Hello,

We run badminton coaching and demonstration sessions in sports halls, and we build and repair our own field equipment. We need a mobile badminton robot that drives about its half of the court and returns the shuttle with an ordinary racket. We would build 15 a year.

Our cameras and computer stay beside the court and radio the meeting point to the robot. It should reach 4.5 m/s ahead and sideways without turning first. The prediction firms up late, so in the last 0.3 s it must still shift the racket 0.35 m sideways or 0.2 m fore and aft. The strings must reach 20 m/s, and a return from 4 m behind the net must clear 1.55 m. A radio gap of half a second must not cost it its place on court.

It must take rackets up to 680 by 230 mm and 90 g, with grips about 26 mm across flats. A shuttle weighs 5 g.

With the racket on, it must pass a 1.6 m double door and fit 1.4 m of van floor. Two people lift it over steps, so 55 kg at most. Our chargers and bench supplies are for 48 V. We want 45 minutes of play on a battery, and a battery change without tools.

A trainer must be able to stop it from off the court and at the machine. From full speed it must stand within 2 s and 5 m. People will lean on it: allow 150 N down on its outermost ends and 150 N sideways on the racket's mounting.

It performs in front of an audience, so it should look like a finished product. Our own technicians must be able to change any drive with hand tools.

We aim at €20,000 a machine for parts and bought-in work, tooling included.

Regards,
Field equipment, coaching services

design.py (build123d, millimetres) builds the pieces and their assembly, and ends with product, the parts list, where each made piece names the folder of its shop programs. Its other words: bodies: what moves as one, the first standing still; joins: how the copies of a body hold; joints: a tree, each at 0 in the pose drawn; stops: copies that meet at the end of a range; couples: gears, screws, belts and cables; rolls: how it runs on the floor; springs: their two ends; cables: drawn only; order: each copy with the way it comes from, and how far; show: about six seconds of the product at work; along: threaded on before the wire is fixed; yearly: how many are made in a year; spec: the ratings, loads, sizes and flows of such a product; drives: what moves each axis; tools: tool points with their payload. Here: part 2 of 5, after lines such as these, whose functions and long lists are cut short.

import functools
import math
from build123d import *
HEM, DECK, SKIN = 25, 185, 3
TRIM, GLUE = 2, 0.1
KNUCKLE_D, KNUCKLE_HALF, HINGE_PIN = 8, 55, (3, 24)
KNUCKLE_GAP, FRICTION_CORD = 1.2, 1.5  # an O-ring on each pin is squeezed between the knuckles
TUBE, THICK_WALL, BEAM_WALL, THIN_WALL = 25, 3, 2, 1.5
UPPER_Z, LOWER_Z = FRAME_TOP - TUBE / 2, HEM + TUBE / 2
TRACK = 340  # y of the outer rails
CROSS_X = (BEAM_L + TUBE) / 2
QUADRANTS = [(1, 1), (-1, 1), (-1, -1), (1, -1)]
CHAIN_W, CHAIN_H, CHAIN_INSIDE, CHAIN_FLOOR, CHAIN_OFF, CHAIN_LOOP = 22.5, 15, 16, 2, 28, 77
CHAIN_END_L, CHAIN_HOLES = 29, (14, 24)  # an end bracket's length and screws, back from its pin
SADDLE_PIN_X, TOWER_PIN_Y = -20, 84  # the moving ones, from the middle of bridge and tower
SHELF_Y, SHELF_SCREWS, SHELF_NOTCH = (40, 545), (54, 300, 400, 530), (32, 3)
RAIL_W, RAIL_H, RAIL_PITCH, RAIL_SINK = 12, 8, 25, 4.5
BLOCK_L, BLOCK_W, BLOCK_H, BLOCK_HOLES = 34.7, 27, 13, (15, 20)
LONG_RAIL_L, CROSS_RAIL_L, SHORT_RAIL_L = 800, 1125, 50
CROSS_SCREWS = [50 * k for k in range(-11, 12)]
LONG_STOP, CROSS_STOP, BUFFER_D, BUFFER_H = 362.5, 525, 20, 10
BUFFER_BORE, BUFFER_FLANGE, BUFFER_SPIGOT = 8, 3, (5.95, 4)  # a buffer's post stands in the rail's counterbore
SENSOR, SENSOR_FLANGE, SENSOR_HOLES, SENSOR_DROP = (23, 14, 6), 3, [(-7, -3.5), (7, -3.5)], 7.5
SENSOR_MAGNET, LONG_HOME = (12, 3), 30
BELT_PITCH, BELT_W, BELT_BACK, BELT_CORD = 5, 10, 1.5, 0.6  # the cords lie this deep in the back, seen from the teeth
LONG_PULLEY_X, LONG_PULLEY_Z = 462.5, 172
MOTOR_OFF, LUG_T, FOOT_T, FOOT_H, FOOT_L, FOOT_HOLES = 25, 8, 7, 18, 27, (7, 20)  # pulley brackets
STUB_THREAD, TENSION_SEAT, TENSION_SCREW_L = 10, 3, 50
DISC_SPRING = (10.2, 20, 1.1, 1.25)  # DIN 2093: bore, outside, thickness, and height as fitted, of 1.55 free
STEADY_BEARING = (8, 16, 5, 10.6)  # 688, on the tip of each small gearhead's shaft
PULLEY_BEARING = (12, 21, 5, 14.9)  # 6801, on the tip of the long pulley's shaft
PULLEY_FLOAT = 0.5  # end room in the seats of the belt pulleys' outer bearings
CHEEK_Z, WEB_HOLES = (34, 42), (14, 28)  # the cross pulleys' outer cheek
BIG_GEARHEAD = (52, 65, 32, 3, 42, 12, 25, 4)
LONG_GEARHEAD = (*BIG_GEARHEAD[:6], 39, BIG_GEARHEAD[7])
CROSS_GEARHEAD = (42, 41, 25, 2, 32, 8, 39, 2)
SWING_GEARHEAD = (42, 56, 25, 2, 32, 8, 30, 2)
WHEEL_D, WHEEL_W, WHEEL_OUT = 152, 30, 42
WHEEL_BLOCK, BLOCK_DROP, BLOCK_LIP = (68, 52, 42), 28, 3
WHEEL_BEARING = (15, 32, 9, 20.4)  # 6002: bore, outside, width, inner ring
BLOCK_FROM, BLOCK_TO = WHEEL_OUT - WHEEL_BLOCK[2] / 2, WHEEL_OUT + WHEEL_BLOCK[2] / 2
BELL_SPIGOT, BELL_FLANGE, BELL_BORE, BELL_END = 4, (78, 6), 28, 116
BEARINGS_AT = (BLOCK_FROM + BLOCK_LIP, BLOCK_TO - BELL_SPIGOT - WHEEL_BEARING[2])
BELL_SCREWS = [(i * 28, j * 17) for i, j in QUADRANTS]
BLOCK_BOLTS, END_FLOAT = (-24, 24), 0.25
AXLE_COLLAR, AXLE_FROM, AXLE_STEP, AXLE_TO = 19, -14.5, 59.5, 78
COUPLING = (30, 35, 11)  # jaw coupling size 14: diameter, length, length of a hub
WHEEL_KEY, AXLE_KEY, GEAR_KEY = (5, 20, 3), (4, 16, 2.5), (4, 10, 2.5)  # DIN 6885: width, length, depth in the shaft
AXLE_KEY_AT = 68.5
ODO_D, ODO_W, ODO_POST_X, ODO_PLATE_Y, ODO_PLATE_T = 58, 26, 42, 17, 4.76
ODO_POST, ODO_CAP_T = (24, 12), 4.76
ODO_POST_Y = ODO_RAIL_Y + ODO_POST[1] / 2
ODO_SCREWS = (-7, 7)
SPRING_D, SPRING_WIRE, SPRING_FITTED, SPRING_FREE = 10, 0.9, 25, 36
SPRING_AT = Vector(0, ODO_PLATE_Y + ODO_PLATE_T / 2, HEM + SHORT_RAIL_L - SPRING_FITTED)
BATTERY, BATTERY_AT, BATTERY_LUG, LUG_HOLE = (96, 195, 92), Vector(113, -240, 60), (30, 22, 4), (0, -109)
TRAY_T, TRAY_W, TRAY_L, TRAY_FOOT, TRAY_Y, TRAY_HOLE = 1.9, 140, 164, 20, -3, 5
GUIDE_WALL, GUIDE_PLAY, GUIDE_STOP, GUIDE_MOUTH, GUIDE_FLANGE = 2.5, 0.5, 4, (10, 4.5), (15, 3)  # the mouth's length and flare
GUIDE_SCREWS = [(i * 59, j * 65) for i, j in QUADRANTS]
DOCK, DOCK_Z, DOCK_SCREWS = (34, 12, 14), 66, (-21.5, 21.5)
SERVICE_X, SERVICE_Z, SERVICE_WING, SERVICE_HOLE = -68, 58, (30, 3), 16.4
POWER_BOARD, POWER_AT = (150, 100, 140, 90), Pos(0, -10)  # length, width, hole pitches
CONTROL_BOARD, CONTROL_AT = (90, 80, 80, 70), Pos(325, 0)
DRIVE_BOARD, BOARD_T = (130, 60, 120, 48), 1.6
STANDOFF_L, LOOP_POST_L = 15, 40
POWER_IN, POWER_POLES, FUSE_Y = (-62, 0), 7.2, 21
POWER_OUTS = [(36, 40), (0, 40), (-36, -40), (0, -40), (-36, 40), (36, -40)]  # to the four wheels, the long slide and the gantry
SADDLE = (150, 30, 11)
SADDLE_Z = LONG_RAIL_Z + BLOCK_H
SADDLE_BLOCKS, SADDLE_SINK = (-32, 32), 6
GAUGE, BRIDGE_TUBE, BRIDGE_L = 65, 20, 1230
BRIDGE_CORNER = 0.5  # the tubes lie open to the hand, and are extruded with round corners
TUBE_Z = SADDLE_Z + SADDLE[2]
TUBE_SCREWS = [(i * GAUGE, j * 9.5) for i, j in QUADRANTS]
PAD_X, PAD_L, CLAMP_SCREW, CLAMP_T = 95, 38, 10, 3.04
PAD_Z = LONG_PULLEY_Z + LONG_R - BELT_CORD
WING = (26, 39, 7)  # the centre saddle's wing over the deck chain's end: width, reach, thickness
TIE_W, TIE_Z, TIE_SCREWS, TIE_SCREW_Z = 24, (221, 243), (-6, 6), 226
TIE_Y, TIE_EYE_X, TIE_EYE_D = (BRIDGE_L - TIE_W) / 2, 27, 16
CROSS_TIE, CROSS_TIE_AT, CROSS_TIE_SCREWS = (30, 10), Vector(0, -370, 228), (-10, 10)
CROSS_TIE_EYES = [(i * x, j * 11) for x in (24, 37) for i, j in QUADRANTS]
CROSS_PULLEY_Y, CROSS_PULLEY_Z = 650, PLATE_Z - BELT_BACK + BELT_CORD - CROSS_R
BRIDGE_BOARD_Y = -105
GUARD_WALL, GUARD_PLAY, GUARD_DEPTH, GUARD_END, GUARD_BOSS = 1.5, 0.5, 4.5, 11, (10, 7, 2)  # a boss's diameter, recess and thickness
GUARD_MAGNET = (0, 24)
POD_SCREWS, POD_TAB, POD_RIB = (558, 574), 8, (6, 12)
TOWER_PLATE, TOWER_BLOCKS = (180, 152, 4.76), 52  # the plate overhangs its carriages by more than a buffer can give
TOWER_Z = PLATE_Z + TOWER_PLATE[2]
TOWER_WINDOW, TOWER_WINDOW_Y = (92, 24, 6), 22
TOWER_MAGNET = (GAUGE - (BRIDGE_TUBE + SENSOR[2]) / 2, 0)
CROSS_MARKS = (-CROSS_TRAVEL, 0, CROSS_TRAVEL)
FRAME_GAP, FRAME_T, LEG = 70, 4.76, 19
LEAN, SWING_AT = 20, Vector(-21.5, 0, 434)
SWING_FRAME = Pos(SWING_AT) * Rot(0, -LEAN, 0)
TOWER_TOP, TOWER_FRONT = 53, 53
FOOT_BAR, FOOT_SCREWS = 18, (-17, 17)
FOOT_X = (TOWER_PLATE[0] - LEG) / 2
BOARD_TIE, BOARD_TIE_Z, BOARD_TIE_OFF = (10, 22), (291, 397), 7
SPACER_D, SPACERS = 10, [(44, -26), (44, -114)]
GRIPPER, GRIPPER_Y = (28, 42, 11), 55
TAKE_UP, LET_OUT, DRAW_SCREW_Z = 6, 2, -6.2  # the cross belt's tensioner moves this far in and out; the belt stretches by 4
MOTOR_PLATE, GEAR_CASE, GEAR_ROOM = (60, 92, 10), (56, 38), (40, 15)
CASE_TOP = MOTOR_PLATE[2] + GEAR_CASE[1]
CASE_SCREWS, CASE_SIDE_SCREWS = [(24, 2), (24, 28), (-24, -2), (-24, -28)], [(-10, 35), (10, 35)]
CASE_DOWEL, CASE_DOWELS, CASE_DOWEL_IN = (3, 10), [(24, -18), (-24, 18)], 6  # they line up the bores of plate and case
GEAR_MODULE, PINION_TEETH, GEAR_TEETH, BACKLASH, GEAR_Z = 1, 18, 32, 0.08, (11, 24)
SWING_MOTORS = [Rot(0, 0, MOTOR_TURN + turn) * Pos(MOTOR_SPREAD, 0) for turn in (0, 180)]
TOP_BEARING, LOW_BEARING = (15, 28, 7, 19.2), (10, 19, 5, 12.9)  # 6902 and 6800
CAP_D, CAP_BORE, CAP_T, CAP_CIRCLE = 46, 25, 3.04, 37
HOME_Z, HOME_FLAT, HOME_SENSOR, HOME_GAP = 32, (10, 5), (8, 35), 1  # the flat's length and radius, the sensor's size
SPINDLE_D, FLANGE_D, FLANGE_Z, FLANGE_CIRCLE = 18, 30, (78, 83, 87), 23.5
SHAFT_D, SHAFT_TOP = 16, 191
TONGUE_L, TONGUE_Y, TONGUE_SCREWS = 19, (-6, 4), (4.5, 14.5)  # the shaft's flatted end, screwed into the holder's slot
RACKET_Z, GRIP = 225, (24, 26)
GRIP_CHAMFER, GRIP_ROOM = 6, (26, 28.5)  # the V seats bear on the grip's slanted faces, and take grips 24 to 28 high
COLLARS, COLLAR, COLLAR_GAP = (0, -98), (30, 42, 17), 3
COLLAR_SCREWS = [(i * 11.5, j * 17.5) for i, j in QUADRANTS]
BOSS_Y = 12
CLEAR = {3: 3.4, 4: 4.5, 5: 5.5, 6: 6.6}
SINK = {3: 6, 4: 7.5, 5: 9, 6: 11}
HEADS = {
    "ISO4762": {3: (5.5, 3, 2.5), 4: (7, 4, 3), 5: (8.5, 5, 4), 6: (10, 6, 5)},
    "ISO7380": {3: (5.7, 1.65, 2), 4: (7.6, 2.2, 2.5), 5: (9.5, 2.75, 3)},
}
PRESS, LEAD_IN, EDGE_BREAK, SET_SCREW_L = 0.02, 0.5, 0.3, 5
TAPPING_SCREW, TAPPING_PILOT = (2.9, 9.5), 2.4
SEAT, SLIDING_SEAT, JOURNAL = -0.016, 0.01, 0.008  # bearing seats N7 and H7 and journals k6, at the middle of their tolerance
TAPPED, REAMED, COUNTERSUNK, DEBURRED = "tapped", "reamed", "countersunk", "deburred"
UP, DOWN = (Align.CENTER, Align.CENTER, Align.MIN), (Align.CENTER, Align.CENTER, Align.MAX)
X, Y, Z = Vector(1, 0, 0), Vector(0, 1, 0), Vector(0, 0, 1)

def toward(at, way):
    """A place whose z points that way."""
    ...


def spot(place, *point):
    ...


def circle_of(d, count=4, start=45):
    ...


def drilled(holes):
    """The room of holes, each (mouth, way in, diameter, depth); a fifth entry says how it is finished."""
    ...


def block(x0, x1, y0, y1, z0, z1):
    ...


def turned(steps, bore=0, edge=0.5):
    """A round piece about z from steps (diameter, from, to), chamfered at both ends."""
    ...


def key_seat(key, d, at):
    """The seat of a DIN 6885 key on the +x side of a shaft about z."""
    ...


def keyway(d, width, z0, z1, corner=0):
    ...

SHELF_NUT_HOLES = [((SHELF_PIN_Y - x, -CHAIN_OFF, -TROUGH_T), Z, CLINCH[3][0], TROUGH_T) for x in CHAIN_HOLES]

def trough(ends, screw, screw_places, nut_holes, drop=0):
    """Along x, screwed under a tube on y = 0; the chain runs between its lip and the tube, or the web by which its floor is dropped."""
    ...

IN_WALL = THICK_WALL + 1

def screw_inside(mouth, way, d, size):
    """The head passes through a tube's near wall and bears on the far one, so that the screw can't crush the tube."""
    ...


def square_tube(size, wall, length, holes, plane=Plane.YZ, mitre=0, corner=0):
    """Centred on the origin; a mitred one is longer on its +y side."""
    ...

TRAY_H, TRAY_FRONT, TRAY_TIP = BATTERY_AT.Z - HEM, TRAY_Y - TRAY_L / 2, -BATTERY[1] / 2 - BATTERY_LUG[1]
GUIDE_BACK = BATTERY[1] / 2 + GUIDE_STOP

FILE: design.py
def make_battery_guide():
    """A sleeve with a flared mouth that holds the pack sideways and down. Its back stops the pack and bears the dock plug,
    and its wing holds the service socket in the doorway."""
    half, high, wall, (long, flare) = BATTERY[0] / 2 + GUIDE_PLAY, BATTERY[2] + GUIDE_PLAY, GUIDE_WALL, GUIDE_MOUTH
    front, foot, (wing, thick) = TRAY_FRONT, half + wall + GUIDE_FLANGE[0], SERVICE_WING

    def sleeve(grow):
        with BuildPart() as body:
            add(block(-half - grow, half + grow, front, GUIDE_BACK + grow, 0, high + grow))
            chamfer(body.edges().filter_by(Axis.Z).group_by(Axis.Y)[-1], GUIDE_STOP + 0.6 * grow)  # clear of the wheel motor
        return body.part

    with BuildPart() as mouth:
        for y, grow in ((front, flare), (front + long, 0)):
            with BuildSketch(Plane.XZ.offset(-y)):
                Rectangle(2 * (half + grow), 2 * (high + grow))
        loft()
    with BuildPart() as guide:
        add([sleeve(wall), block(-foot, foot, front, front + TRAY_L, 0, GUIDE_FLANGE[1])])
        add(block(-half - wall - flare, half + wall + flare, front, front + long, 0, high + wall + flare))
        add(block(SERVICE_X - wing / 2, -half, front, front + thick, SERVICE_Z - wing / 2, SERVICE_Z + wing / 2))
        add([sleeve(0), mouth.part], mode=Mode.SUBTRACT)
        add([block(x - 3, x + 3, BATTERY[1] / 2, GUIDE_BACK, 0, high) for x in (12 - half, half - 12)])
        for plane in (Plane.YZ.shift_origin((0, 10, high / 2)), Plane((0, 10, high), Y, Z)):  # air for the pack
            with BuildSketch(plane):
                with GridLocations(80, 1, 2, 1):
                    RectangleRounded(56, 56, 12)
            extrude(amount=foot, both=True, mode=Mode.SUBTRACT)
        with Locations((0, GUIDE_BACK, DOCK_Z)):
            Box(DOCK[0] + 1, 2 * wall, DOCK[2] + 1, mode=Mode.SUBTRACT)
        add(
            drilled([
                *[((x, y, 0), Z, CLEAR[4], GUIDE_FLANGE[1]) for x, y in GUIDE_SCREWS],
                *[((x, GUIDE_BACK, DOCK_Z), Y, CLEAR[3], wall) for x in DOCK_SCREWS],
                ((SERVICE_X, front, SERVICE_Z), Y, SERVICE_HOLE, thick),
            ]),
            mode=Mode.SUBTRACT,
        )
    return guide.part


# Wheel units

WHEEL_SEAT, SILL_GAP, BLOCK_SADDLE = WHEEL_BEARING[1] + SEAT, TUBE + 0.3, LOWER_Z + TUBE / 2 - WHEEL_D / 2
BELL_TAPS = [((x, y, BLOCK_TO), -Z, 5, 14, TAPPED) for x, y in BELL_SCREWS]
BOLT_TAPS = [((x, BLOCK_SADDLE, WHEEL_OUT), Y, 6, 18, TAPPED) for x in BLOCK_BOLTS]


def make_wheel_block():
    wide, high, long = WHEEL_BLOCK
    with BuildPart() as housing:
        with BuildSketch(Plane.XY.offset(BLOCK_FROM)):
            with Locations((0, high / 2 - BLOCK_DROP)):
                RectangleRounded(wide, high, 3)
            Circle(BELL_BORE / 2, mode=Mode.SUBTRACT)
        extrude(amount=long)
        with Locations((0, 0, BLOCK_TO)):
            Cylinder(WHEEL_SEAT / 2, long - BLOCK_LIP, align=DOWN, mode=Mode.SUBTRACT)
            Cone(WHEEL_SEAT / 2, WHEEL_SEAT / 2 + LEAD_IN, LEAD_IN, align=DOWN, mode=Mode.SUBTRACT)
        # straddles the sill
        add(block(-wide, wide, -BLOCK_DROP, BLOCK_SADDLE, WHEEL_OUT - SILL_GAP / 2, WHEEL_OUT + SILL_GAP / 2), mode=Mode.SUBTRACT)
        add(drilled(BELL_TAPS + BOLT_TAPS), mode=Mode.SUBTRACT)
    return housing.part


AXLE_STEPS = [
    (WHEEL_BEARING[0] - 0.02, AXLE_FROM, BEARINGS_AT[0]),
    (WHEEL_BEARING[0] + JOURNAL, BEARINGS_AT[0], BEARINGS_AT[0] + WHEEL_BEARING[2]),
    (AXLE_COLLAR, BEARINGS_AT[0] + WHEEL_BEARING[2], BEARINGS_AT[1]),
    (WHEEL_BEARING[0] + JOURNAL, BEARINGS_AT[1], AXLE_STEP),
    (BIG_GEARHEAD[5] - 0.02, AXLE_STEP, AXLE_TO),
]
AXLE_TAP = ((0, 0, AXLE_FROM), Z, 6, 15, TAPPED)


def make_wheel_axle():
    with BuildPart() as axle:
        add(turned(AXLE_STEPS))
        add([key_seat(WHEEL_KEY, WHEEL_BEARING[0], 0), key_seat(AXLE_KEY, BIG_GEARHEAD[5], AXLE_KEY_AT)], mode=Mode.SUBTRACT)
        add(drilled([AXLE_TAP]), mode=Mode.SUBTRACT)
    return axle.part


SPACER_STEPS, SPACER_BORE = [(AXLE_COLLAR + 1, WHEEL_W / 2, BEARINGS_AT[0])], WHEEL_BEARING[0] + 0.1


def make_wheel_spacer():
    return turned(SPACER_STEPS, SPACER_BORE)


BELL_STEPS = [
    (WHEEL_BEARING[1] - 0.04, BLOCK_TO - BELL_SPIGOT + END_FLOAT, BLOCK_TO), (BELL_FLANGE[0], BLOCK_TO, BLOCK_TO + BELL_FLANGE[1]),
    (BIG_GEARHEAD[0], BLOCK_TO + BELL_FLANGE[1], BELL_END),
]
BELL_SINK, BELL_ROOM = 5, BELL_END - BLOCK_TO - 2
BELL_KEY_HOLE = ((0, BIG_GEARHEAD[0] / 2, BLOCK_TO + BELL_FLANGE[1] + 5.5), -Y, 10, 12)  # to the clamp screw of the coupling's outer hub


def pilot_seat(head):
    """Diameter and depth of the recess that centres a gearhead."""
    return head[2] + 0.04, head[3] + 0.5


def make_motor_bell():
    with BuildPart() as bell:
        add(turned(BELL_STEPS, BELL_BORE))
        add(drilled([((0, 0, BELL_END), -Z, pilot_seat(BIG_GEARHEAD)[0], BELL_ROOM), BELL_KEY_HOLE]), mode=Mode.SUBTRACT)
        add(drilled([((x, y, BLOCK_TO), Z, CLEAR[5], BELL_FLANGE[1]) for x, y in BELL_SCREWS]), mode=Mode.SUBTRACT)
        for d, depth in ((CLEAR[4], BELL_END - BLOCK_TO), (SINK[4], BELL_SINK)):
            add(drilled([((x, y, BLOCK_TO), Z, d, depth) for x, y in circle_of(BIG_GEARHEAD[4])]), mode=Mode.SUBTRACT)
    return bell.part


# Measuring wheels

ODO_POST_HOLES = [
    *[((x, 0, z), way, 4, 11, TAPPED) for x in ODO_SCREWS for z, way in ((0, Z), (SHORT_RAIL_L, -Z))],
    *[((0, -ODO_POST[1] / 2, (SHORT_RAIL_L + s * RAIL_PITCH) / 2), Y, 3, ODO_POST[1], TAPPED) for s in (-1, 1)],
]
ODO_BLOCK_Z = HEM + SHORT_RAIL_L / 2
ODO_BLOCK_SCREWS = [(ODO_POST_X + i * BLOCK_HOLES[1] / 2, ODO_BLOCK_Z + j * BLOCK_HOLES[0] / 2) for i, j in QUADRANTS]
ENCODER_SCREWS = circle_of(30, 3, 90)
ENCODER_PILOT = 20


def make_odometer_post():
    with BuildPart() as post:
        Box(*ODO_POST, SHORT_RAIL_L, align=UP)
        add(drilled(ODO_POST_HOLES), mode=Mode.SUBTRACT)
    return post.part


def make_odometer_cap():
    """Upper stop of the carriage and seat of the spring; the slider's finger passes through it."""
    with BuildPart() as cap:
        with BuildSketch():
            back, end = ODO_POST_Y + ODO_POST[1] / 2 + 2, ODO_POST_X + ODO_POST[0] / 2 + 2
            Polygon(
                (-10, SPRING_AT.Y - 10), (end, SPRING_AT.Y - 10), (end, back), (ODO_POST_X - 16, back), (-10, SPRING_AT.Y + 8), align=None,
            )
            fillet(vertices(), 4)
            with Locations([(ODO_POST_X + x, ODO_POST_Y) for x in ODO_SCREWS]):
                Circle(CLEAR[4] / 2, mode=Mode.SUBTRACT)
            with Locations((0, SPRING_AT.Y)):
                Circle(3.9, mode=Mode.SUBTRACT)
        extrude(amount=ODO_CAP_T)
    return cap.part


def make_odometer_slider():
    """Its y is the height over the floor."""
    with BuildPart() as slider:
        with BuildSketch():
            seat, finger, near, far = SPRING_AT.Z, HEM + SHORT_RAIL_L + 10, ODO_POST_X - 16, ODO_POST_X + 16
            Polygon(
                (-22, 10), (22, 10), (22, ODO_BLOCK_Z - 14), (far, ODO_BLOCK_Z - 14), (far, ODO_BLOCK_Z + 14), (near, ODO_BLOCK_Z + 14),
                (near - 10, seat), (-22, seat), align=None,
            )
            fillet(vertices(), 4)
            with Locations((0, seat)):
                Rectangle(5, finger - seat, align=(Align.CENTER, Align.MIN))
            with Locations((0, ODO_D / 2)):
                Circle(ENCODER_PILOT / 2 + 0.15, mode=Mode.SUBTRACT)
                with Locations(ENCODER_SCREWS):
                    Circle(CLEAR[3] / 2, mode=Mode.SUBTRACT)
            with Locations(ODO_BLOCK_SCREWS):
                Circle(CLEAR[3] / 2, mode=Mode.SUBTRACT)
        extrude(amount=ODO_PLATE_T)
    return slider.part


# Pulley brackets: the pulley's axis is z, the lug stands on z = 0, and the foot lies at x = reach

LONG_REACH, CROSS_REACH = LONG_PULLEY_X - CROSS_X - TUBE / 2, CROSS_PULLEY_Y - BRIDGE_L / 2
BIG_LUG, SMALL_LUG, IDLER_SLOT = 27, 22, (16, STUB_THREAD + 0.3)


def bracket_outline(radius, reach):
    with BuildSketch() as outline:
        Circle(radius)
        Rectangle(reach, FOOT_H, align=(Align.MIN, Align.CENTER))
        fillet([v for v in outline.vertices() if 0 < v.X < reach - 1], 6.5)
    return outline.sketch


LONG_FOOT_HOLES = [((LONG_REACH, 0, -z), -X, 5, FOOT_T, TAPPED) for z in FOOT_HOLES]
CROSS_FOOT_HOLES = [((CROSS_REACH, 0, z), -X, CLEAR[5], FOOT_T) for z in WEB_HOLES]
CHEEK_R, CHEEK_SCREWS = 13, [(CROSS_REACH - FOOT_T / 2, s * 5.5) for s in (-1, 1)]
CHEEK_TAPS = [((x, y, CHEEK_Z[0]), -Z, 3, 11, TAPPED) for x, y in CHEEK_SCREWS]
STEADY_SEAT, STEADY_SHOULDER, STEADY_DEPTH = STEADY_BEARING[1] + SEAT, 14, STEADY_BEARING[2] + 1
CHEEK_SEAT = (STEADY_BEARING[1] + SLIDING_SEAT, STEADY_BEARING[2] + PULLEY_FLOAT)  # diameter, depth
PULLEY_SEAT = (PULLEY_BEARING[1] + SLIDING_SEAT, PULLEY_BEARING[2] + PULLEY_FLOAT)
FLANGE_STEPS, PULLEY_SHOULDER = [(LONG_GEARHEAD[0], 0, LUG_T)], 19
FLANGE_TAPS = [((x, y, LUG_T), -Z, 4, LUG_T, TAPPED) for x, y in circle_of(LONG_GEARHEAD[4])]


def bracket(radius, reach, openings):
    with BuildPart() as angle:
        extrude(bracket_outline(radius, reach), amount=LUG_T)
        add(block(reach - FOOT_T, reach, -FOOT_H / 2, FOOT_H / 2, -FOOT_L, 0))
        add(openings, mode=Mode.SUBTRACT)
    return angle.part


def gearhead_holes(head):
    return drilled([((0, 0, 0), Z, pilot_seat(head)[0], LUG_T), *[((x, y, 0), Z, CLEAR[4], LUG_T) for x, y in circle_of(head[4])]])


def steady_seat(d, depth):
    """The blind pocket of a steady bearing, with its lead-in, and a shoulder for its outer ring."""
    with BuildPart() as room:
        Cylinder(STEADY_SHOULDER / 2, STEADY_DEPTH, align=UP)
        Cylinder(d / 2, depth, align=UP)
        Cone(d / 2 + LEAD_IN, d / 2, LEAD_IN, align=UP)
    return room.part


def make_long_motor_bracket():
    return bracket(BIG_LUG, LONG_REACH, gearhead_holes(BIG_GEARHEAD) + drilled(LONG_FOOT_HOLES))


def make_bearing_flange():
    """It is screwed to a second motor bracket, and its bearing takes 300 of the long belt's 440 N off the gearhead.
    It centres itself on the shaft before its screws are tightened."""
    with BuildPart() as flange:
        add(turned(FLANGE_STEPS, PULLEY_SHOULDER))
        add(drilled(FLANGE_TAPS), mode=Mode.SUBTRACT)
        Cylinder(PULLEY_SEAT[0] / 2, PULLEY_SEAT[1], align=UP, mode=Mode.SUBTRACT)
        Cone(PULLEY_SEAT[0] / 2 + 0.3, PULLEY_SEAT[0] / 2, 0.3, align=UP, mode=Mode.SUBTRACT)
    return flange.part


def make_cross_motor_bracket():
    with BuildPart() as angle:
        extrude(bracket_outline(SMALL_LUG, CROSS_REACH), amount=LUG_T)
        add(block(CROSS_REACH - FOOT_T, CROSS_REACH, -FOOT_H / 2, FOOT_H / 2, 0, CHEEK_Z[0]))
        add(gearhead_holes(CROSS_GEARHEAD) + drilled(CROSS_FOOT_HOLES + CHEEK_TAPS), mode=Mode.SUBTRACT)
    return angle.part


def make_pulley_cheek():
    """Its bearing takes 280 of the cross belt's 400 N off the gearhead. Its foot stands on the end tie, as the bracket's does."""
    with BuildPart() as cheek:
        extrude(bracket_outline(CHEEK_R, CROSS_REACH), amount=CHEEK_Z[1] - CHEEK_Z[0])
        add(steady_seat(*CHEEK_SEAT), mode=Mode.SUBTRACT)
        with Locations(CHEEK_SCREWS):
            Hole(CLEAR[3] / 2)
    return cheek.part


TENSION_THREAD = (IDLER_SLOT[0] / 2, IDLER_SLOT[0] / 2 + 12)
TENSION_HOLES = [
    ((LONG_REACH, 0, LUG_T / 2), -X, CLEAR[4], LONG_REACH - TENSION_THREAD[1]),
    ((TENSION_THREAD[1], 0, LUG_T / 2), -X, 4, TENSION_THREAD[1] - TENSION_THREAD[0] + 1, TAPPED),
]


def make_idler_bracket():
    """Two make a fork for the idler's pin. A screw in each arm pushes it along the slot, until the belt runs true and pulls 220 N:
    then no stroke leaves a strand with less than 35 N or more than 405. The screws are turned from the deck, through the cross tube;
    the pin's nut is set once, on a disc spring, and needn't be reached again."""
    with BuildPart() as slot:
        with BuildSketch():
            SlotOverall(*IDLER_SLOT)
        extrude(amount=LUG_T)
    return bracket(SMALL_LUG, LONG_REACH, [slot.part, *drilled(TENSION_HOLES + LONG_FOOT_HOLES)])


IDLER_SLEEVE = 2 * (MOTOR_OFF - LUG_T)
STUB_STEPS = [(STUB_THREAD, -18, 2 * MOTOR_OFF), (18, 2 * MOTOR_OFF, 2 * MOTOR_OFF + 3)]
STUB_HOLES = [  # the tension screws' tips in them keep the pin from turning
    ((STUB_THREAD / 2, 0, z), -X, 4.2, TENSION_SEAT) for z in (LUG_T / 2, 2 * MOTOR_OFF - LUG_T / 2)
]


def make_idler_pin():
    with BuildPart() as pin:
        add(turned(STUB_STEPS, edge=1))
        add(drilled(STUB_HOLES), mode=Mode.SUBTRACT)
    return pin.part


# Bridge

BUFFER_STEPS = [
    (BUFFER_SPIGOT[0], -BUFFER_SPIGOT[1], 0), (BUFFER_D, 0, BUFFER_FLANGE), (BUFFER_BORE, BUFFER_FLANGE, BUFFER_FLANGE + BUFFER_H),
]
BUFFER_HOLE, BUFFER_GRIP = 3.2, 0.3  # the ring is stretched on by this much


def make_buffer_post():
    """The spigot takes a blow's shear into the rail and the flange its moment, so that the screw is only pulled."""
    return turned(BUFFER_STEPS, BUFFER_HOLE)


def block_screws(x):
    return [(x + i * BLOCK_HOLES[0] / 2, j * BLOCK_HOLES[1] / 2) for i, j in QUADRANTS]


SADDLE_SCREWS = [point for x in SADDLE_BLOCKS for point in block_screws(x)]
PAD_SCREWS = [(i * PAD_X, j * CLAMP_SCREW) for i, j in QUADRANTS]
GROOVE_W, GROOVE_DEPTH, BELT_WAY, SADDLE_WINDOW = 4, 1.4, (160, 11.5, 3.5), (30, 16, 5)
TUBE_SINK = 5
PAD_GROOVES = [s * PAD_X + k * BELT_PITCH for s in (-1, 1) for k in range(-3, 4)]
CENTRE_SADDLE_L = 2 * PAD_X + PAD_L
WING_SCREWS = [(SADDLE_PIN_X + x, -CHAIN_OFF) for x in CHAIN_HOLES]


def saddle_outline(length, winged=False):
    with BuildSketch() as outline:
        RectangleRounded(length, SADDLE[1], 3)
        if winged:
            RectangleRounded(*WING[:2], 3, align=(Align.CENTER, Align.MAX))
            fillet(outline.vertices().sort_by_distance((0, 0, 0))[:2], 6.5)
    return outline.sketch


def saddle(outline):
    with BuildPart() as bar:
        with BuildSketch():
            add(outline)
            RectangleRounded(*SADDLE_WINDOW, mode=Mode.SUBTRACT)
        extrude(amount=SADDLE[2])
        with Locations([(x, y, SADDLE[2]) for x, y in SADDLE_SCREWS]):
            CounterBoreHole(CLEAR[3] / 2, SINK[3] / 2, SADDLE_SINK)
        with Locations([toward((x, y, 0), -Z) for x, y in TUBE_SCREWS]):
            CounterBoreHole(CLEAR[3] / 2, SINK[3] / 2, TUBE_SINK)
    return bar.part


def make_side_saddle():
    return saddle(saddle_outline(SADDLE[0]))


def make_centre_saddle():
    """It reaches out past both tubes, with a toothed pad for each end of the belt; the deck chain ends under its wing."""
    pad = PAD_Z - SADDLE_Z
    with BuildPart() as bar:
        add(saddle(saddle_outline(CENTRE_SADDLE_L, winged=True)))
        add(block(-WING[0], WING[0], -WING[1], -SADDLE[1] / 2, 0, SADDLE[2] - WING[2]), mode=Mode.SUBTRACT)
        with Locations((-PAD_X, 0, pad), (PAD_X, 0, pad)):
            Box(PAD_L, SADDLE[1], SADDLE[2], align=UP, mode=Mode.SUBTRACT)
        with Locations([(x, 0, pad - GROOVE_DEPTH) for x in PAD_GROOVES]):
            Box(GROOVE_W, SADDLE[1], SADDLE[2], align=UP, mode=Mode.SUBTRACT)
        with BuildSketch(Plane.XY.offset(pad - GROOVE_DEPTH)):
            RectangleRounded(*BELT_WAY)
        extrude(amount=SADDLE[2], mode=Mode.SUBTRACT)
        add(drilled([((x, y, 0), Z, 3, SADDLE[2]) for x, y in PAD_SCREWS + WING_SCREWS]), mode=Mode.SUBTRACT)
    return bar.part


def make_belt_clamp():
    with BuildPart() as lid:
        with BuildSketch():
            RectangleRounded(PAD_L - 2, SADDLE[1], 3)
            with Locations((0, -CLAMP_SCREW), (0, CLAMP_SCREW)):
                Circle(CLEAR[3] / 2, mode=Mode.SUBTRACT)
        extrude(amount=CLAMP_T)
    return lid.part


BRIDGE_BOARD_SPOTS = [(i * DRIVE_BOARD[2] / 2, BRIDGE_BOARD_Y + j * DRIVE_BOARD[3] / 2) for i, j in QUADRANTS]
BRIDGE_TUBE_HOLES = [  # the front tube; the rear one is the same, turned round
    *[((0, y, BRIDGE_TUBE / 2), -Z, 3, IN_WALL, TAPPED) for y in (*CROSS_SCREWS, -CROSS_STOP, CROSS_STOP)],
    *[
        ((0, s * y, -BRIDGE_TUBE / 2), Z, 3, IN_WALL, TAPPED)
        for s in (-1, 1)
        for y in (TUBE_SCREWS[0][1], TRACK - TUBE_SCREWS[0][1], TRACK + TUBE_SCREWS[0][1], *POD_SCREWS, *SHELF_SCREWS)
    ],
    *[((-BRIDGE_TUBE / 2, y + u, BRIDGE_TUBE / 2 - SENSOR_DROP + v), X, 3, IN_WALL, TAPPED) for y in CROSS_MARKS for u, v in SENSOR_HOLES],
    *[  # for the cross tie; the pair at the other end stays open
        ((i * BRIDGE_TUBE / 2, j * CROSS_TIE_AT.Y + y, CROSS_TIE_AT.Z - TUBE_Z - BRIDGE_TUBE / 2), X * -i, CLEAR[4], IN_WALL, DEBURRED)
        for i, j in QUADRANTS for y in CROSS_TIE_SCREWS
    ],
    *[((x - GAUGE, s * y, -BRIDGE_TUBE / 2), Z, 3, IN_WALL, TAPPED) for s in (-1, 1) for x, y in BRIDGE_BOARD_SPOTS if x > 0],
    *[
        hole
        for s in (-1, 1) for y in TIE_SCREWS
        for hole in screw_inside((BRIDGE_TUBE / 2, s * TIE_Y + y, TIE_SCREW_Z - TUBE_Z - BRIDGE_TUBE / 2), -X, 4, BRIDGE_TUBE)
    ],
]


def make_bridge_tube():
    return square_tube(BRIDGE_TUBE, THICK_WALL, BRIDGE_L, BRIDGE_TUBE_HOLES, Plane.XZ, corner=BRIDGE_CORNER)


TIE_L = 2 * GAUGE - BRIDGE_TUBE  # the ties set the gauge, and their ends are milled to 0.02
END_TIE_HOLES = [
    *[((s * TIE_L / 2, y, TIE_SCREW_Z - TIE_Z[0]), X * -s, 4, 14, TAPPED) for s in (-1, 1) for y in TIE_SCREWS],
    *[((x - MOTOR_OFF, TIE_W / 2, CROSS_PULLEY_Z - TIE_Z[0]), -Y, 5, TIE_W, TAPPED) for x in WEB_HOLES],
    *[((s * TIE_EYE_X, 0, 0), Z, TIE_EYE_D, TIE_Z[1] - TIE_Z[0]) for s in (-1, 1)],
]


def make_end_tie():
    with BuildPart() as tie:
        Box(TIE_L, TIE_W, TIE_Z[1] - TIE_Z[0], align=UP)
        add(drilled(END_TIE_HOLES), mode=Mode.SUBTRACT)
    return tie.part


CROSS_TIE_HOLES = [
    *[((s * TIE_L / 2, y, 0), X * -s, 4, 13, TAPPED) for s in (-1, 1) for y in CROSS_TIE_SCREWS],
    *[((x, y, CROSS_TIE[1] / 2), -Z, CLEAR[4], CROSS_TIE[1]) for x, y in CROSS_TIE_EYES],
]


def make_cross_tie():
    with BuildPart() as tie:
        Box(TIE_L, *CROSS_TIE)
        add(drilled(CROSS_TIE_HOLES), mode=Mode.SUBTRACT)
    return tie.part


def make_cable_shelf():
    """The trough of the tower's chain; at its notch the side saddle is its floor."""
    with BuildPart() as shelf:
        add(trough(SHELF_Y, 3, SHELF_SCREWS, SHELF_NUT_HOLES))
        with Locations((TRACK, 0, 0)):
            Box(SHELF_NOTCH[0], SADDLE[0], 2 * SHELF_NOTCH[1], mode=Mode.SUBTRACT)
    return shelf.part


# Tower; x and y count from the middle of its plate

def leaning(u, s):
    """x and z of the point that lies s along the swing axis and u ahead of it."""
    point = spot(SWING_FRAME, u, 0, s)
    return point.X, point.Z


TOWER_BLOCK_SPOTS = [(i * GAUGE, j * TOWER_BLOCKS) for i, j in QUADRANTS]
TOWER_BLOCK_SCREWS = [(x + u, y + v) for x, y in TOWER_BLOCK_SPOTS for v, u in block_screws(0)]
GRIPPER_SPOTS, TENSIONER_SPOTS = (
    [(i * CLAMP_SCREW, s * (GRIPPER_Y + k * BELT_PITCH)) for i in (-1, 1) for k in (-1.5, 2.5)] for s in (-1, 1)
)
GRIPPER_GROOVES, TENSIONER_GROOVES = ([s * GRIPPER_Y + (k + 0.5) * BELT_PITCH for k in range(-4, 4)] for s in (-1, 1))
FOOT_SPOTS = [(s * FOOT_X, y) for s in (-1, 1) for y in FOOT_SCREWS]
LOOP_POST_SPOTS = [(CHAIN_OFF - GAUGE, TOWER_PIN_Y - y) for y in CHAIN_HOLES]
FRAME_SCREWS = [
    (-FOOT_X, TOWER_Z + FOOT_BAR / 2), (FOOT_X, TOWER_Z + FOOT_BAR / 2), *[(-FOOT_X, z) for z in BOARD_TIE_Z],
    *[leaning(*p) for p in SPACERS + CASE_SIDE_SCREWS],
]
END_TAPS = [((0, s * FRAME_GAP / 2, 0), Y * -s, 4, 12, TAPPED) for s in (-1, 1)]
TOWER_FOOT_HOLES = END_TAPS + [((0, y, -FOOT_BAR / 2), Z, 4, FOOT_BAR, TAPPED) for y in FOOT_SCREWS]
BOARD_TIE_HOLES = END_TAPS + [((BOARD_TIE[0] / 2, s * DRIVE_BOARD[3] / 2, BOARD_TIE_OFF), -X, 3, BOARD_TIE[0], TAPPED) for s in (-1, 1)]

def make_tower_plate():
    with BuildPart() as plate:
        with BuildSketch():
            RectangleRounded(*TOWER_PLATE[:2], 5)
            with Locations((0, -TOWER_WINDOW_Y), (0, TOWER_WINDOW_Y)):
                RectangleRounded(*TOWER_WINDOW, mode=Mode.SUBTRACT)
            with Locations(TOWER_MAGNET):
                Circle(SENSOR_MAGNET[0] / 2 + GLUE, mode=Mode.SUBTRACT)
            with Locations([(x, y + (LET_OUT - TAKE_UP) / 2) for x, y in TENSIONER_SPOTS]):
                SlotCenterToCenter(TAKE_UP + LET_OUT, CLEAR[3], rotation=90, mode=Mode.SUBTRACT)
            for d, spots in ((3, [*TOWER_BLOCK_SCREWS, *GRIPPER_SPOTS, *LOOP_POST_SPOTS]), (4, FOOT_SPOTS)):
                with Locations(spots):
                    Circle(CLEAR[d] / 2, mode=Mode.SUBTRACT)
        extrude(amount=TOWER_PLATE[2])
    return plate.part


PAD_FROM, PAD_TO = GRIPPER_Y - GRIPPER[1] / 2, GRIPPER_Y + GRIPPER[1] / 2
GRIPPER_END = PAD_FROM - TAKE_UP - 1
GRIPPER_TAPS, TENSIONER_TAPS = ([((x, y, 0), -Z, 3, 9, TAPPED) for x, y in spots] for spots in (GRIPPER_SPOTS, TENSIONER_SPOTS))
DRAW_TAP, DRAW_HOLE = ((0, GRIPPER_END, DRAW_SCREW_Z), -Y, 4, 16, TAPPED), ((0, PAD_TO, DRAW_SCREW_Z), -Y, CLEAR[4], GRIPPER[1])


def toothed_pad(start, end, grooves, holes):
    """It presses one end of the cross belt up against the tower plate."""
    with BuildPart() as pad:
        with BuildSketch():
            with Locations((0, (start + end) / 2)):
                RectangleRounded(GRIPPER[0], end - start, 1.5)
        extrude(amount=-GRIPPER[2])
        Box(GRIPPER[0], 2 * PAD_FROM, 2 * GROOVE_DEPTH, mode=Mode.SUBTRACT)
        with Locations([(0, y, 0) for y in grooves]):
            Box(GRIPPER[0], GROOVE_W, 2 * GROOVE_DEPTH, mode=Mode.SUBTRACT)
        add(drilled(holes), mode=Mode.SUBTRACT)
    return pad.part


def make_belt_gripper():
    return toothed_pad(-PAD_TO, GRIPPER_END, GRIPPER_GROOVES, [*GRIPPER_TAPS, DRAW_TAP])


def make_belt_tensioner():
    """A screw draws it toward the gripper, in the plate's slots, until the belt pulls 200 N; then it is clamped.
    No stroke leaves a strand with less than 60 N or more than 340."""
    return toothed_pad(PAD_FROM, PAD_TO, TENSIONER_GROOVES, [*TENSIONER_TAPS, DRAW_HOLE])


def make_tower_frame():
    """Its y is the height over the floor. The motor plate bears under its lintel, which keeps the swing drive from rocking."""
    half, slope = TOWER_PLATE[0] / 2, math.tan(math.radians(LEAN))

    def on_front(u, x):
        a, b = leaning(u, 0)
        return x, b - (x - a) / slope

    def on_top(s, x):
        a, b = leaning(0, s)
        return x, b + (x - a) * slope

    inner, lintel, lobe = TOWER_FRONT - LEG + 1, MOTOR_PLATE[2], (20, 41)
    corners = [
        ((-half, TOWER_Z), 0), ((LEG - half, TOWER_Z), 0), (on_top(lintel, LEG - half), 16), (leaning(lobe[0], lintel), 3),
        (leaning(*lobe), 6), (leaning(inner, lobe[1]), 6),
        (on_front(inner, half - LEG), 12), ((half - LEG, TOWER_Z), 0), ((half, TOWER_Z), 0), (on_front(TOWER_FRONT, half), 20),
        (leaning(TOWER_FRONT, TOWER_TOP), 10), (on_top(TOWER_TOP, -half), 8),
    ]
    with BuildPart() as frame:
        with BuildSketch() as outline:
            Polygon(*[corner for corner, _ in corners], align=None)
            for corner, radius in corners:
                if radius:
                    fillet(outline.vertices().sort_by_distance((*corner, 0))[0], radius)
            with Locations(FRAME_SCREWS):
                Circle(CLEAR[4] / 2, mode=Mode.SUBTRACT)
        extrude(amount=FRAME_T)
    return frame.part


def make_tower_foot():
    with BuildPart() as foot:
        Box(FOOT_BAR, FRAME_GAP, FOOT_BAR)
        add(drilled(TOWER_FOOT_HOLES), mode=Mode.SUBTRACT)
    return foot.part


def make_board_tie():
    with BuildPart() as tie:
        Box(BOARD_TIE[0], FRAME_GAP, BOARD_TIE[1])
        add(drilled(BOARD_TIE_HOLES), mode=Mode.SUBTRACT)
    return tie.part


def make_tower_spacer():
    with BuildPart() as spacer:
        Cylinder(SPACER_D / 2, FRAME_GAP, rotation=(90, 0, 0))
        add(drilled(END_TAPS), mode=Mode.SUBTRACT)
    return spacer.part


# Swing drive; z is the swing axis

SWING_MOTOR_SPOTS = [tuple(motor.position)[:2] for motor in SWING_MOTORS]
SWING_MOTOR_SCREWS = [tuple(spot(motor, x, y))[:2] for motor in SWING_MOTORS for x, y in circle_of(SWING_GEARHEAD[4])]
MOTOR_SINK, SHAFT_WAY, LOW_SHOULDER = 4.5, 21, 16  # a motor comes out of the plate with its pinion on
LOW_SEAT, TOP_SEAT = LOW_BEARING[1] + SLIDING_SEAT, TOP_BEARING[1] + SEAT  # the top bearing locates the spindle, the low one floats
PLATE_DOWEL_HOLES = [((x, y, MOTOR_PLATE[2]), -Z, CASE_DOWEL[0] + PRESS, MOTOR_PLATE[2], REAMED) for x, y in CASE_DOWELS]
CASE_DOWEL_HOLES = [((x, y, MOTOR_PLATE[2]), Z, CASE_DOWEL[0] - PRESS, CASE_DOWEL_IN + 2, REAMED) for x, y in CASE_DOWELS]


def make_motor_plate():
    top, (pilot, pilot_depth) = MOTOR_PLATE[2], pilot_seat(SWING_GEARHEAD)
    with BuildPart() as plate:
        with BuildSketch():
            RectangleRounded(*MOTOR_PLATE[:2], 10)
        extrude(amount=top)
        with Locations((0, 0, top)):
            CounterBoreHole(LOW_SHOULDER / 2, LOW_SEAT / 2, LOW_BEARING[2])
            Cone(LOW_SEAT / 2, LOW_SEAT / 2 + LEAD_IN, LEAD_IN, align=DOWN, mode=Mode.SUBTRACT)
        with Locations([toward((x, y, 0), -Z) for x, y in SWING_MOTOR_SPOTS]):
            CounterBoreHole(SHAFT_WAY / 2, pilot / 2, pilot_depth)
        with Locations([(x, y, top) for x, y in SWING_MOTOR_SCREWS]):
            CounterBoreHole(CLEAR[4] / 2, SINK[4] / 2, MOTOR_SINK)
        with Locations([(x, y, top) for x, y in CASE_SCREWS]):
            Hole(CLEAR[4] / 2)
        add(drilled(PLATE_DOWEL_HOLES), mode=Mode.SUBTRACT)
    return plate.part


CASE_SIDE_HOLES = [((u, side * FRAME_GAP / 2, s), Y * -side, 4, 12, TAPPED) for side in (-1, 1) for u, s in CASE_SIDE_SCREWS]
HOME_TAP = ((-GEAR_CASE[0] / 2, 0, HOME_Z), X, HOME_SENSOR[0], (GEAR_CASE[0] - CAP_BORE) / 2 + 1, TAPPED)
CASE_FLOOR_TAPS = [((x, y, MOTOR_PLATE[2]), Z, 4, 14, TAPPED) for x, y in CASE_SCREWS]
CASE_TOP_TAPS = [((x, y, CASE_TOP), -Z, 3, 8, TAPPED) for x, y in circle_of(CAP_CIRCLE)]
CASE_ROOF = MOTOR_PLATE[2] + GEAR_ROOM[1]  # a bearing over each pinion takes two thirds of its load


def make_gear_case():
    floor = MOTOR_PLATE[2]
    with BuildPart() as case:
        with BuildSketch(Plane.XY.offset(floor)):
            RectangleRounded(GEAR_CASE[0], FRAME_GAP, 2)
        extrude(amount=GEAR_CASE[1])
        with Locations((0, 0, floor)):
            Box(GEAR_ROOM[0], FRAME_GAP, GEAR_ROOM[1], align=UP, mode=Mode.SUBTRACT)
        with Locations((0, 0, CASE_TOP)):
            CounterBoreHole(CAP_BORE / 2, TOP_SEAT / 2, TOP_BEARING[2])
            Cone(TOP_SEAT / 2, TOP_SEAT / 2 + LEAD_IN, LEAD_IN, align=DOWN, mode=Mode.SUBTRACT)
        add([Pos(x, y, CASE_ROOF) * steady_seat(STEADY_SEAT, STEADY_BEARING[2]) for x, y in SWING_MOTOR_SPOTS], mode=Mode.SUBTRACT)
        add(drilled([*CASE_SIDE_HOLES, *CASE_FLOOR_TAPS, *CASE_TOP_TAPS, *CASE_DOWEL_HOLES, HOME_TAP]), mode=Mode.SUBTRACT)
    return case.part


def make_bearing_cap():
    with BuildPart() as cap:
        with BuildSketch():
            Circle(CAP_D / 2)
            Circle(CAP_BORE / 2, mode=Mode.SUBTRACT)
            with Locations(circle_of(CAP_CIRCLE)):
                Circle(CLEAR[3] / 2, mode=Mode.SUBTRACT)
        extrude(amount=CAP_T)
    return cap.part


def spur_gear(teeth, bore, key, corner=0):
    """Involute teeth of 20 degrees, one of them on +x, over the keyway."""
    pitch = GEAR_MODULE * teeth / 2
    base, root, tip = pitch * math.cos(math.radians(20)), pitch - 1.25 * GEAR_MODULE, pitch + GEAR_MODULE

    def flank(r, side, turn):
        rolled = math.acos(base / max(r, base))
        half = (
            (math.pi * GEAR_MODULE / 2 - BACKLASH) / (2 * pitch) + math.tan(math.radians(20)) - math.radians(20) - math.tan(rolled) + rolled
        )
        return r * math.cos(turn + side * half), r * math.sin(turn + side * half)

    start, step = max(base, root), 2 * math.pi / teeth
    radii = [start + (tip - start) * f for f in (0, 0.15, 0.5, 1)]
    with BuildPart() as gear:
        with BuildSketch(Plane.XY.offset(GEAR_Z[0])):
            with BuildLine():
                for turn in (k * step for k in range(teeth)):
                    for side in (-1, 1):
                        Line(flank(root, side, turn), flank(start, side, turn))
                        Spline([flank(r, side, turn) for r in radii])
                    RadiusArc(flank(tip, -1, turn), flank(tip, 1, turn), -tip)
                    RadiusArc(flank(root, 1, turn), flank(root, -1, turn + step), -root)
            make_face()
            Circle(bore / 2, mode=Mode.SUBTRACT)
        extrude(amount=GEAR_Z[1] - GEAR_Z[0], dir=Z)
        add(keyway(bore, key, *GEAR_Z, corner), mode=Mode.SUBTRACT)
    return gear.part


GEAR_SEAT, KEYWAY_CORNER = 12, 0.5  # round corners keep the gear from cracking in the quench
PINION_BORE, GEAR_BORE = SWING_GEARHEAD[5] + 0.03, GEAR_SEAT - PRESS  # the pinions are keyed and set with retaining compound


def make_pinion():
    return spur_gear(PINION_TEETH, PINION_BORE, SWING_GEARHEAD[7])


def make_swing_gear():
    return spur_gear(GEAR_TEETH, GEAR_BORE, GEAR_KEY[0], KEYWAY_CORNER)


CLIP_Z, CLIP_GROOVE = CASE_TOP - TOP_BEARING[2], (14.3, 1.3)  # DIN 471 for 15 mm; the groove is 0.2 wider
SPIGOT, HOME_WALLS = (10, 2.5), (HOME_Z - HOME_FLAT[0] / 2, HOME_Z + HOME_FLAT[0] / 2)
GEAR_KEY_AT = sum(GEAR_Z) / 2
SPINDLE_STEPS = [
    (LOW_BEARING[0] + JOURNAL, MOTOR_PLATE[2] - LOW_BEARING[2] - 1, GEAR_Z[0] - 0.5), (GEAR_SEAT, GEAR_Z[0] - 0.5, GEAR_Z[1]),
    (TOP_BEARING[0] - 0.04, GEAR_Z[1], CLIP_Z - CLIP_GROOVE[1]), (CLIP_GROOVE[0], CLIP_Z - CLIP_GROOVE[1], CLIP_Z),
    (TOP_BEARING[0] + JOURNAL, CLIP_Z, CASE_TOP),
    (SPINDLE_D, CASE_TOP, FLANGE_Z[0]), (FLANGE_D, *FLANGE_Z[:2]), (SPIGOT[0] - 0.03, FLANGE_Z[1], FLANGE_Z[1] + SPIGOT[1]),
]
DOWEL, DOWELS = (3, 8), circle_of(FLANGE_CIRCLE - 1.5, 2, 90)  # they carry the swing's torque across the flange
SPINDLE_HOLES = [
    *[((x, y, FLANGE_Z[1]), -Z, 3, FLANGE_Z[1] - FLANGE_Z[0], TAPPED) for x, y in circle_of(FLANGE_CIRCLE)],
    *[((x, y, FLANGE_Z[1]), -Z, DOWEL[0] - PRESS, FLANGE_Z[1] - FLANGE_Z[0], REAMED) for x, y in DOWELS],
]


def make_spindle():
    with BuildPart() as spindle:
        add(turned(SPINDLE_STEPS))
        add([key_seat(GEAR_KEY, GEAR_SEAT, GEAR_KEY_AT), *drilled(SPINDLE_HOLES)], mode=Mode.SUBTRACT)
        # the home sensor finds this flat's edge
        add(block(HOME_FLAT[1], SPINDLE_D, -SPINDLE_D, SPINDLE_D, *HOME_WALLS), mode=Mode.SUBTRACT)
    return spindle.part


SHAFT_STEPS = [(FLANGE_D, *FLANGE_Z[1:]), (SHAFT_D, FLANGE_Z[2], SHAFT_TOP + TONGUE_L)]
SHAFT_HOLES = [
    *[((x, y, FLANGE_Z[1]), Z, CLEAR[3], FLANGE_Z[2] - FLANGE_Z[1]) for x, y in circle_of(FLANGE_CIRCLE)],
    *[((x, y, FLANGE_Z[1]), Z, DOWEL[0] + PRESS, FLANGE_Z[2] - FLANGE_Z[1], REAMED) for x, y in DOWELS],
]
SHAFT_RECESS = ((0, 0, FLANGE_Z[1]), Z, SPIGOT[0], SPIGOT[1] + 0.5)
TONGUE_HOLES = [((0, TONGUE_Y[0], SHAFT_TOP + z), Y, CLEAR[4], TONGUE_Y[1] - TONGUE_Y[0]) for z in TONGUE_SCREWS]


def make_swing_shaft():
    """Two M4 screws press its flat on the holder with 8 kN, which keeps the joint shut to 18 N m."""
    with BuildPart() as shaft:
        add(turned(SHAFT_STEPS))
        for beside in ((-SHAFT_D, TONGUE_Y[0]), (TONGUE_Y[1], SHAFT_D)):
            add(block(-SHAFT_D, SHAFT_D, *beside, SHAFT_TOP, SHAFT_TOP + TONGUE_L), mode=Mode.SUBTRACT)
        add(drilled([*SHAFT_HOLES, SHAFT_RECESS, *TONGUE_HOLES]), mode=Mode.SUBTRACT)
    return shaft.part


HOLDER_SCREWS = [(x + u, RACKET_Z + v) for x in COLLARS for u, v in COLLAR_SCREWS]
BOSS_TOP, TONGUE_SLOT = RACKET_Z - COLLAR[1] / 2 - 0.5, SHAFT_D + 0.1
GRIP_VEE = sum(GRIP) / 2 - GRIP_CHAMFER  # a slanted face lies where y and z from the grip's axis add up to this
HOLDER_TAPS = [((x, COLLAR_GAP / 2, z), Y, 3, COLLAR[2] - COLLAR_GAP / 2, TAPPED) for x, z in HOLDER_SCREWS]
TONGUE_TAPS = [((0, TONGUE_Y[1], SHAFT_TOP + z), Y, 4, COLLAR[2] - TONGUE_Y[1], TAPPED) for z in TONGUE_SCREWS]
CAP_POCKET = (SHAFT_D + 0.6, 18, 9)  # over the shaft's end and its upper screw


def holder_outline():
    """Seen from -y: two collars, the back plate between them, and the boss for the shaft."""
    with BuildSketch() as outline:
        with Locations([(x, RACKET_Z) for x in COLLARS]):
            Rectangle(*COLLAR[:2])
        with Locations((COLLARS[1] / 2, RACKET_Z)):
            Rectangle(-COLLARS[1], GRIP[1])
        with Locations((0, SHAFT_TOP)):
            Rectangle(COLLAR[0], RACKET_Z - SHAFT_TOP, align=(Align.CENTER, Align.MIN))
        fillet(outline.vertices(), 3.5)
    return outline.sketch


def grip_seat():
    with BuildPart() as seat:
        with BuildSketch(Plane.YZ):
            with Locations((0, RACKET_Z)):
                Rectangle(*GRIP_ROOM)
            chamfer(vertices(), sum(GRIP_ROOM) / 2 - GRIP_VEE)
        extrude(amount=200, both=True)
    return seat.part


def cap_pocket():
    with BuildSketch(Plane.XZ.offset(COLLAR_GAP / 2)) as pocket:
        with Locations((0, RACKET_Z - COLLAR[1] / 2)):
            RectangleRounded(*CAP_POCKET[:2], 3.5)
    return pocket.sketch


def make_racket_holder():
    with BuildPart() as holder:
        extrude(Plane.XZ.offset(BOSS_Y) * holder_outline(), amount=BOSS_Y + COLLAR[2], dir=Y)
        add([block(-200, 50, -BOSS_Y, COLLAR_GAP / 2, BOSS_TOP, 300), grip_seat()], mode=Mode.SUBTRACT)
        add(block(COLLARS[1] + COLLAR[0] / 2, -COLLAR[0] / 2, -BOSS_Y, GRIP_ROOM[0] / 2, SHAFT_TOP, 300), mode=Mode.SUBTRACT)
        add(block(-TONGUE_SLOT / 2, TONGUE_SLOT / 2, -BOSS_Y, TONGUE_Y[1], SHAFT_TOP, 300), mode=Mode.SUBTRACT)
        add(drilled(TONGUE_TAPS + HOLDER_TAPS), mode=Mode.SUBTRACT)
    return holder.part


def make_grip_cap():
    with BuildPart() as cap:
        with BuildSketch(Plane.XZ.offset(COLLAR_GAP / 2)):
            with Locations((0, RACKET_Z)):
                RectangleRounded(*COLLAR[:2], 3.5)
                with Locations(COLLAR_SCREWS):
                    Circle(CLEAR[3] / 2, mode=Mode.SUBTRACT)
        extrude(amount=COLLAR[2] - COLLAR_GAP / 2)
        add(grip_seat(), mode=Mode.SUBTRACT)
        extrude(cap_pocket(), amount=CAP_POCKET[2], mode=Mode.SUBTRACT)
    return cap.part


# Boards, spring and service plug

def board(size, pegs=()):
    """The bare board, with holes for its screws and for the peg of a large fuse holder."""
    with BuildPart() as bare:
        with BuildSketch():
            Rectangle(*size[:2])
            with GridLocations(*size[2:], 2, 2):
                Circle(1.6, mode=Mode.SUBTRACT)
            for peg in pegs:
                with Locations(peg):
                    Circle(1.2, mode=Mode.SUBTRACT)
        extrude(amount=BOARD_T)
    return bare.part


def make_power_board():
    return board(POWER_BOARD, [(POWER_OUTS[-1][0], -FUSE_Y)])


def make_control_board():
    return board(CONTROL_BOARD)


def make_drive_board():
    return board(DRIVE_BOARD)


def make_board_guard():
    """It covers a drive board's solder side and edges, and its high ends sweep a shuttle aside. On the bridge it carries the magnet
    for the limit sensors."""
    (long, wide), (boss, recess, thick), (magnet, deep) = (size + 2 * GUARD_PLAY for size in DRIVE_BOARD[:2]), GUARD_BOSS, SENSOR_MAGNET
    with BuildPart() as guard:
        with BuildSketch(Plane.XY.offset(-GUARD_DEPTH)):
            RectangleRounded(long + 2 * GUARD_WALL, wide + 2 * GUARD_WALL, GUARD_WALL)
        extrude(amount=GUARD_DEPTH + GUARD_END)
        with Locations((0, 0, GUARD_WALL - GUARD_DEPTH)):
            Box(long, wide, GUARD_DEPTH + GUARD_END, align=UP, mode=Mode.SUBTRACT)
        with Locations((0, 0, BOARD_T)):
            Box(long - 2 * boss, 2 * wide, GUARD_END, align=UP, mode=Mode.SUBTRACT)  # the leads pass over its sides
        with Locations((0, 0, -GUARD_DEPTH)):
            with GridLocations(*DRIVE_BOARD[2:], 2, 2):
                Cylinder(boss / 2, GUARD_DEPTH, align=UP)
                Cylinder(recess / 2, GUARD_DEPTH - thick, align=UP, mode=Mode.SUBTRACT)
                Cylinder(CLEAR[3] / 2, GUARD_DEPTH, align=UP, mode=Mode.SUBTRACT)
            with Locations(GUARD_MAGNET):
                Cylinder(magnet / 2 + GUARD_WALL, deep + 1, align=UP)
                Cylinder(magnet / 2 + GLUE, deep, align=UP, mode=Mode.SUBTRACT)
    return guard.part


def make_odometer_spring():
    with BuildPart() as spring:
        Cylinder(SPRING_D / 2, SPRING_FITTED, align=UP)
        Cylinder(SPRING_D / 2 - SPRING_WIRE, SPRING_FITTED, align=UP, mode=Mode.SUBTRACT)
    return spring.part


PLUG, SUB_D, POWER_CONTACT = (72, 32, 34), (56, 9, 7.5), (21, 10.5, -6.5)  # inserts: length, width, y
POWER_CONTACTS, PLUG_CORNER, PLUG_ENTRY = (-11.5, 11.5), 9, Vector(PLUG[0] / 2, 3, -18)
PLUG_INSERTS, INSERT_DEPTH = [(0, SUB_D[2]), *[(x, POWER_CONTACT[2]) for x in POWER_CONTACTS]], 8
SUB_D_FLANGE, SUB_D_SCREWS = (69.4, 12.5, 0.8), (-31.75, 31.75)  # D-sub shell size C


def make_service_plug():
    """The hood of the service plug, for programming and the logic's bench supply; its face is z = 0."""
    with BuildPart() as hood:
        with BuildSketch() as face:
            Rectangle(*PLUG[:2])
            chamfer(face.vertices().group_by(Axis.Y)[0], PLUG_CORNER)
            fillet(face.vertices(), 2)
        extrude(amount=-PLUG[2])
        with Locations((0, 0, -INSERT_DEPTH)):
            Box(56, 24, PLUG[2] - 12, align=DOWN, mode=Mode.SUBTRACT)
        with Locations(PLUG_INSERTS[0]):
            Box(SUB_D[0] + 0.2, SUB_D[1] + 0.2, 10, align=DOWN, mode=Mode.SUBTRACT)
        with Locations(PLUG_INSERTS[1:]):
            Box(POWER_CONTACT[0] + 0.2, POWER_CONTACT[1] + 0.2, 10, align=DOWN, mode=Mode.SUBTRACT)
        add(drilled([(PLUG_ENTRY, -X, 7.5, 10), *[((x, SUB_D[2], 0), -Z, TAPPING_PILOT, 11) for x in SUB_D_SCREWS]]), mode=Mode.SUBTRACT)
    return hood.part


# Bought parts

def make_data_insert():
    with BuildPart() as insert:
        Box(*SUB_D[:2], INSERT_DEPTH, align=DOWN)
        with BuildSketch() as rim:
            Trapezoid(SUB_D[0], SUB_D[1] - 0.6, 80, rotation=180)
            fillet(rim.vertices(), 2)
            offset(amount=-0.6, mode=Mode.SUBTRACT)
        extrude(amount=6)
        with BuildSketch():
            RectangleRounded(*SUB_D_FLANGE[:2], 1)
            with Locations([(x, 0) for x in SUB_D_SCREWS]):
                Circle(1.55, mode=Mode.SUBTRACT)
        extrude(amount=SUB_D_FLANGE[2])
    return insert.part


def make_power_insert():
    with BuildPart() as insert:
        with Locations((0, 0, 2)):
            Box(*POWER_CONTACT[:2], INSERT_DEPTH + 2, align=DOWN)
            with Locations((-5.5, 0), (5.5, 0)):
                Cylinder(2.3, 14, mode=Mode.SUBTRACT)
    return insert.part


@functools.cache
def make_screw(standard, d, length):
    across, high, key = HEADS[standard][d]
    with BuildPart() as screw:
        with BuildSketch(Plane.XZ):
            with BuildLine():
                Polyline((0, high), (0, -length), (0.38 * d, -length), (d / 2, 0.12 * d - length), (d / 2, 0), (across / 2, 0))
                if standard == "ISO4762":
                    Polyline((across / 2, 0), (across / 2, 0.9 * high), (0.45 * across, high), (0, high))
                else:
                    Line((across / 2, 0), (across / 2, 0.15 * high))
                    RadiusArc((across / 2, 0.15 * high), (0.62 * key, high), -0.6 * across)
                    Line((0.62 * key, high), (0, high))
            make_face()
        revolve(axis=Axis.Z)
        with BuildSketch(Plane.XY.offset(high)):
            RegularPolygon(key / 2, 6, major_radius=False)
        extrude(amount=-0.55 * high, mode=Mode.SUBTRACT)
    return screw.part


def make_tapping_screw():
    d, long = TAPPING_SCREW
    with BuildPart() as screw:
        with BuildSketch(Plane.XZ):
            Polygon((0, -long), (0.3, -long), (d / 2, 2.3 - long), (d / 2, 0), (2.75, 0), (2.75, 1.4), (1.8, 2.4), (0, 2.4), align=None)
        revolve(axis=Axis.Z)
        with Locations([Pos(0, 0, 2.4) * Rot(0, 0, turn) for turn in (0, 90)]):
            Box(3, 0.7, 2.6, mode=Mode.SUBTRACT)
    return screw.part


def make_thumb_screw():
    with BuildPart() as screw:
        add(turned([(5, -10, 0), (10, 0, 7.5), (20, 7.5, 11.5)]))
        with Locations((0, 0, 9.5)):
            with PolarLocations(10, 36):
                Box(0.6, 0.6, 4, rotation=(0, 0, 45), mode=Mode.SUBTRACT)
    return screw.part


def make_friction_ring():
    with BuildPart() as o_ring:
        Torus((HINGE_PIN[0] + FRICTION_CORD) / 2, FRICTION_CORD / 2)
    return o_ring.part


def make_disc_spring():
    bore, outside, thick, high = DISC_SPRING
    with BuildPart() as disc:
        with BuildSketch(Plane.XZ):
            Polygon((outside / 2, 0), (outside / 2, thick), (bore / 2, high), (bore / 2, high - thick), align=None)
        revolve(axis=Axis.Z)
    return disc.part


def make_coupling():
    """Its two clamp hubs and the spider between their jaws are drawn as one"""
    d, long, hub = COUPLING
    with BuildPart() as coupling:
        add(turned([(d, 0, hub), (d - 1, hub, long - hub), (d, long - hub, long)], BIG_GEARHEAD[5]))
        add(keyway(BIG_GEARHEAD[5], AXLE_KEY[0], 0, long), mode=Mode.SUBTRACT)
        add([block(-d, 0, -0.5, 0.5, z, z + hub) for z in (0, long - hub)], mode=Mode.SUBTRACT)
    return coupling.part


def make_set_screw():
    with BuildPart() as screw:
        Cylinder(2, SET_SCREW_L, align=DOWN)
        with BuildSketch():
            RegularPolygon(1, 6, major_radius=False)
        extrude(amount=-2, mode=Mode.SUBTRACT)
    return screw.part


def ring(bore, outside, high):
    with BuildPart() as piece:
        Cylinder(outside / 2, high, align=UP)
        if bore:
            Cylinder(bore / 2, high, align=UP, mode=Mode.SUBTRACT)
    return piece.part


def bearing_rings(size):
    bore, outside, wide, inner = size
    return ring(bore, inner, wide), ring(inner + 0.1, outside, wide)


def make_lock_nut():
    with BuildPart() as nut:
        with BuildSketch():
            RegularPolygon(8, 6, major_radius=False)
        extrude(amount=8.4)
        Cylinder(7.5, 11.4, align=UP)
        Hole(STUB_THREAD / 2)
    return nut.part


def make_standoff(long=STANDOFF_L, stud=True):
    with BuildPart() as standoff:
        with BuildSketch():
            RegularPolygon(2.75, 6, major_radius=False, rotation=30)
        extrude(amount=long)
        if stud:
            Cylinder(1.5, 6, align=DOWN)
        else:
            Cylinder(1.5, 6, align=UP, mode=Mode.SUBTRACT)
        add(drilled([((0, 0, long), -Z, 3, 6)]), mode=Mode.SUBTRACT)
    return standoff.part
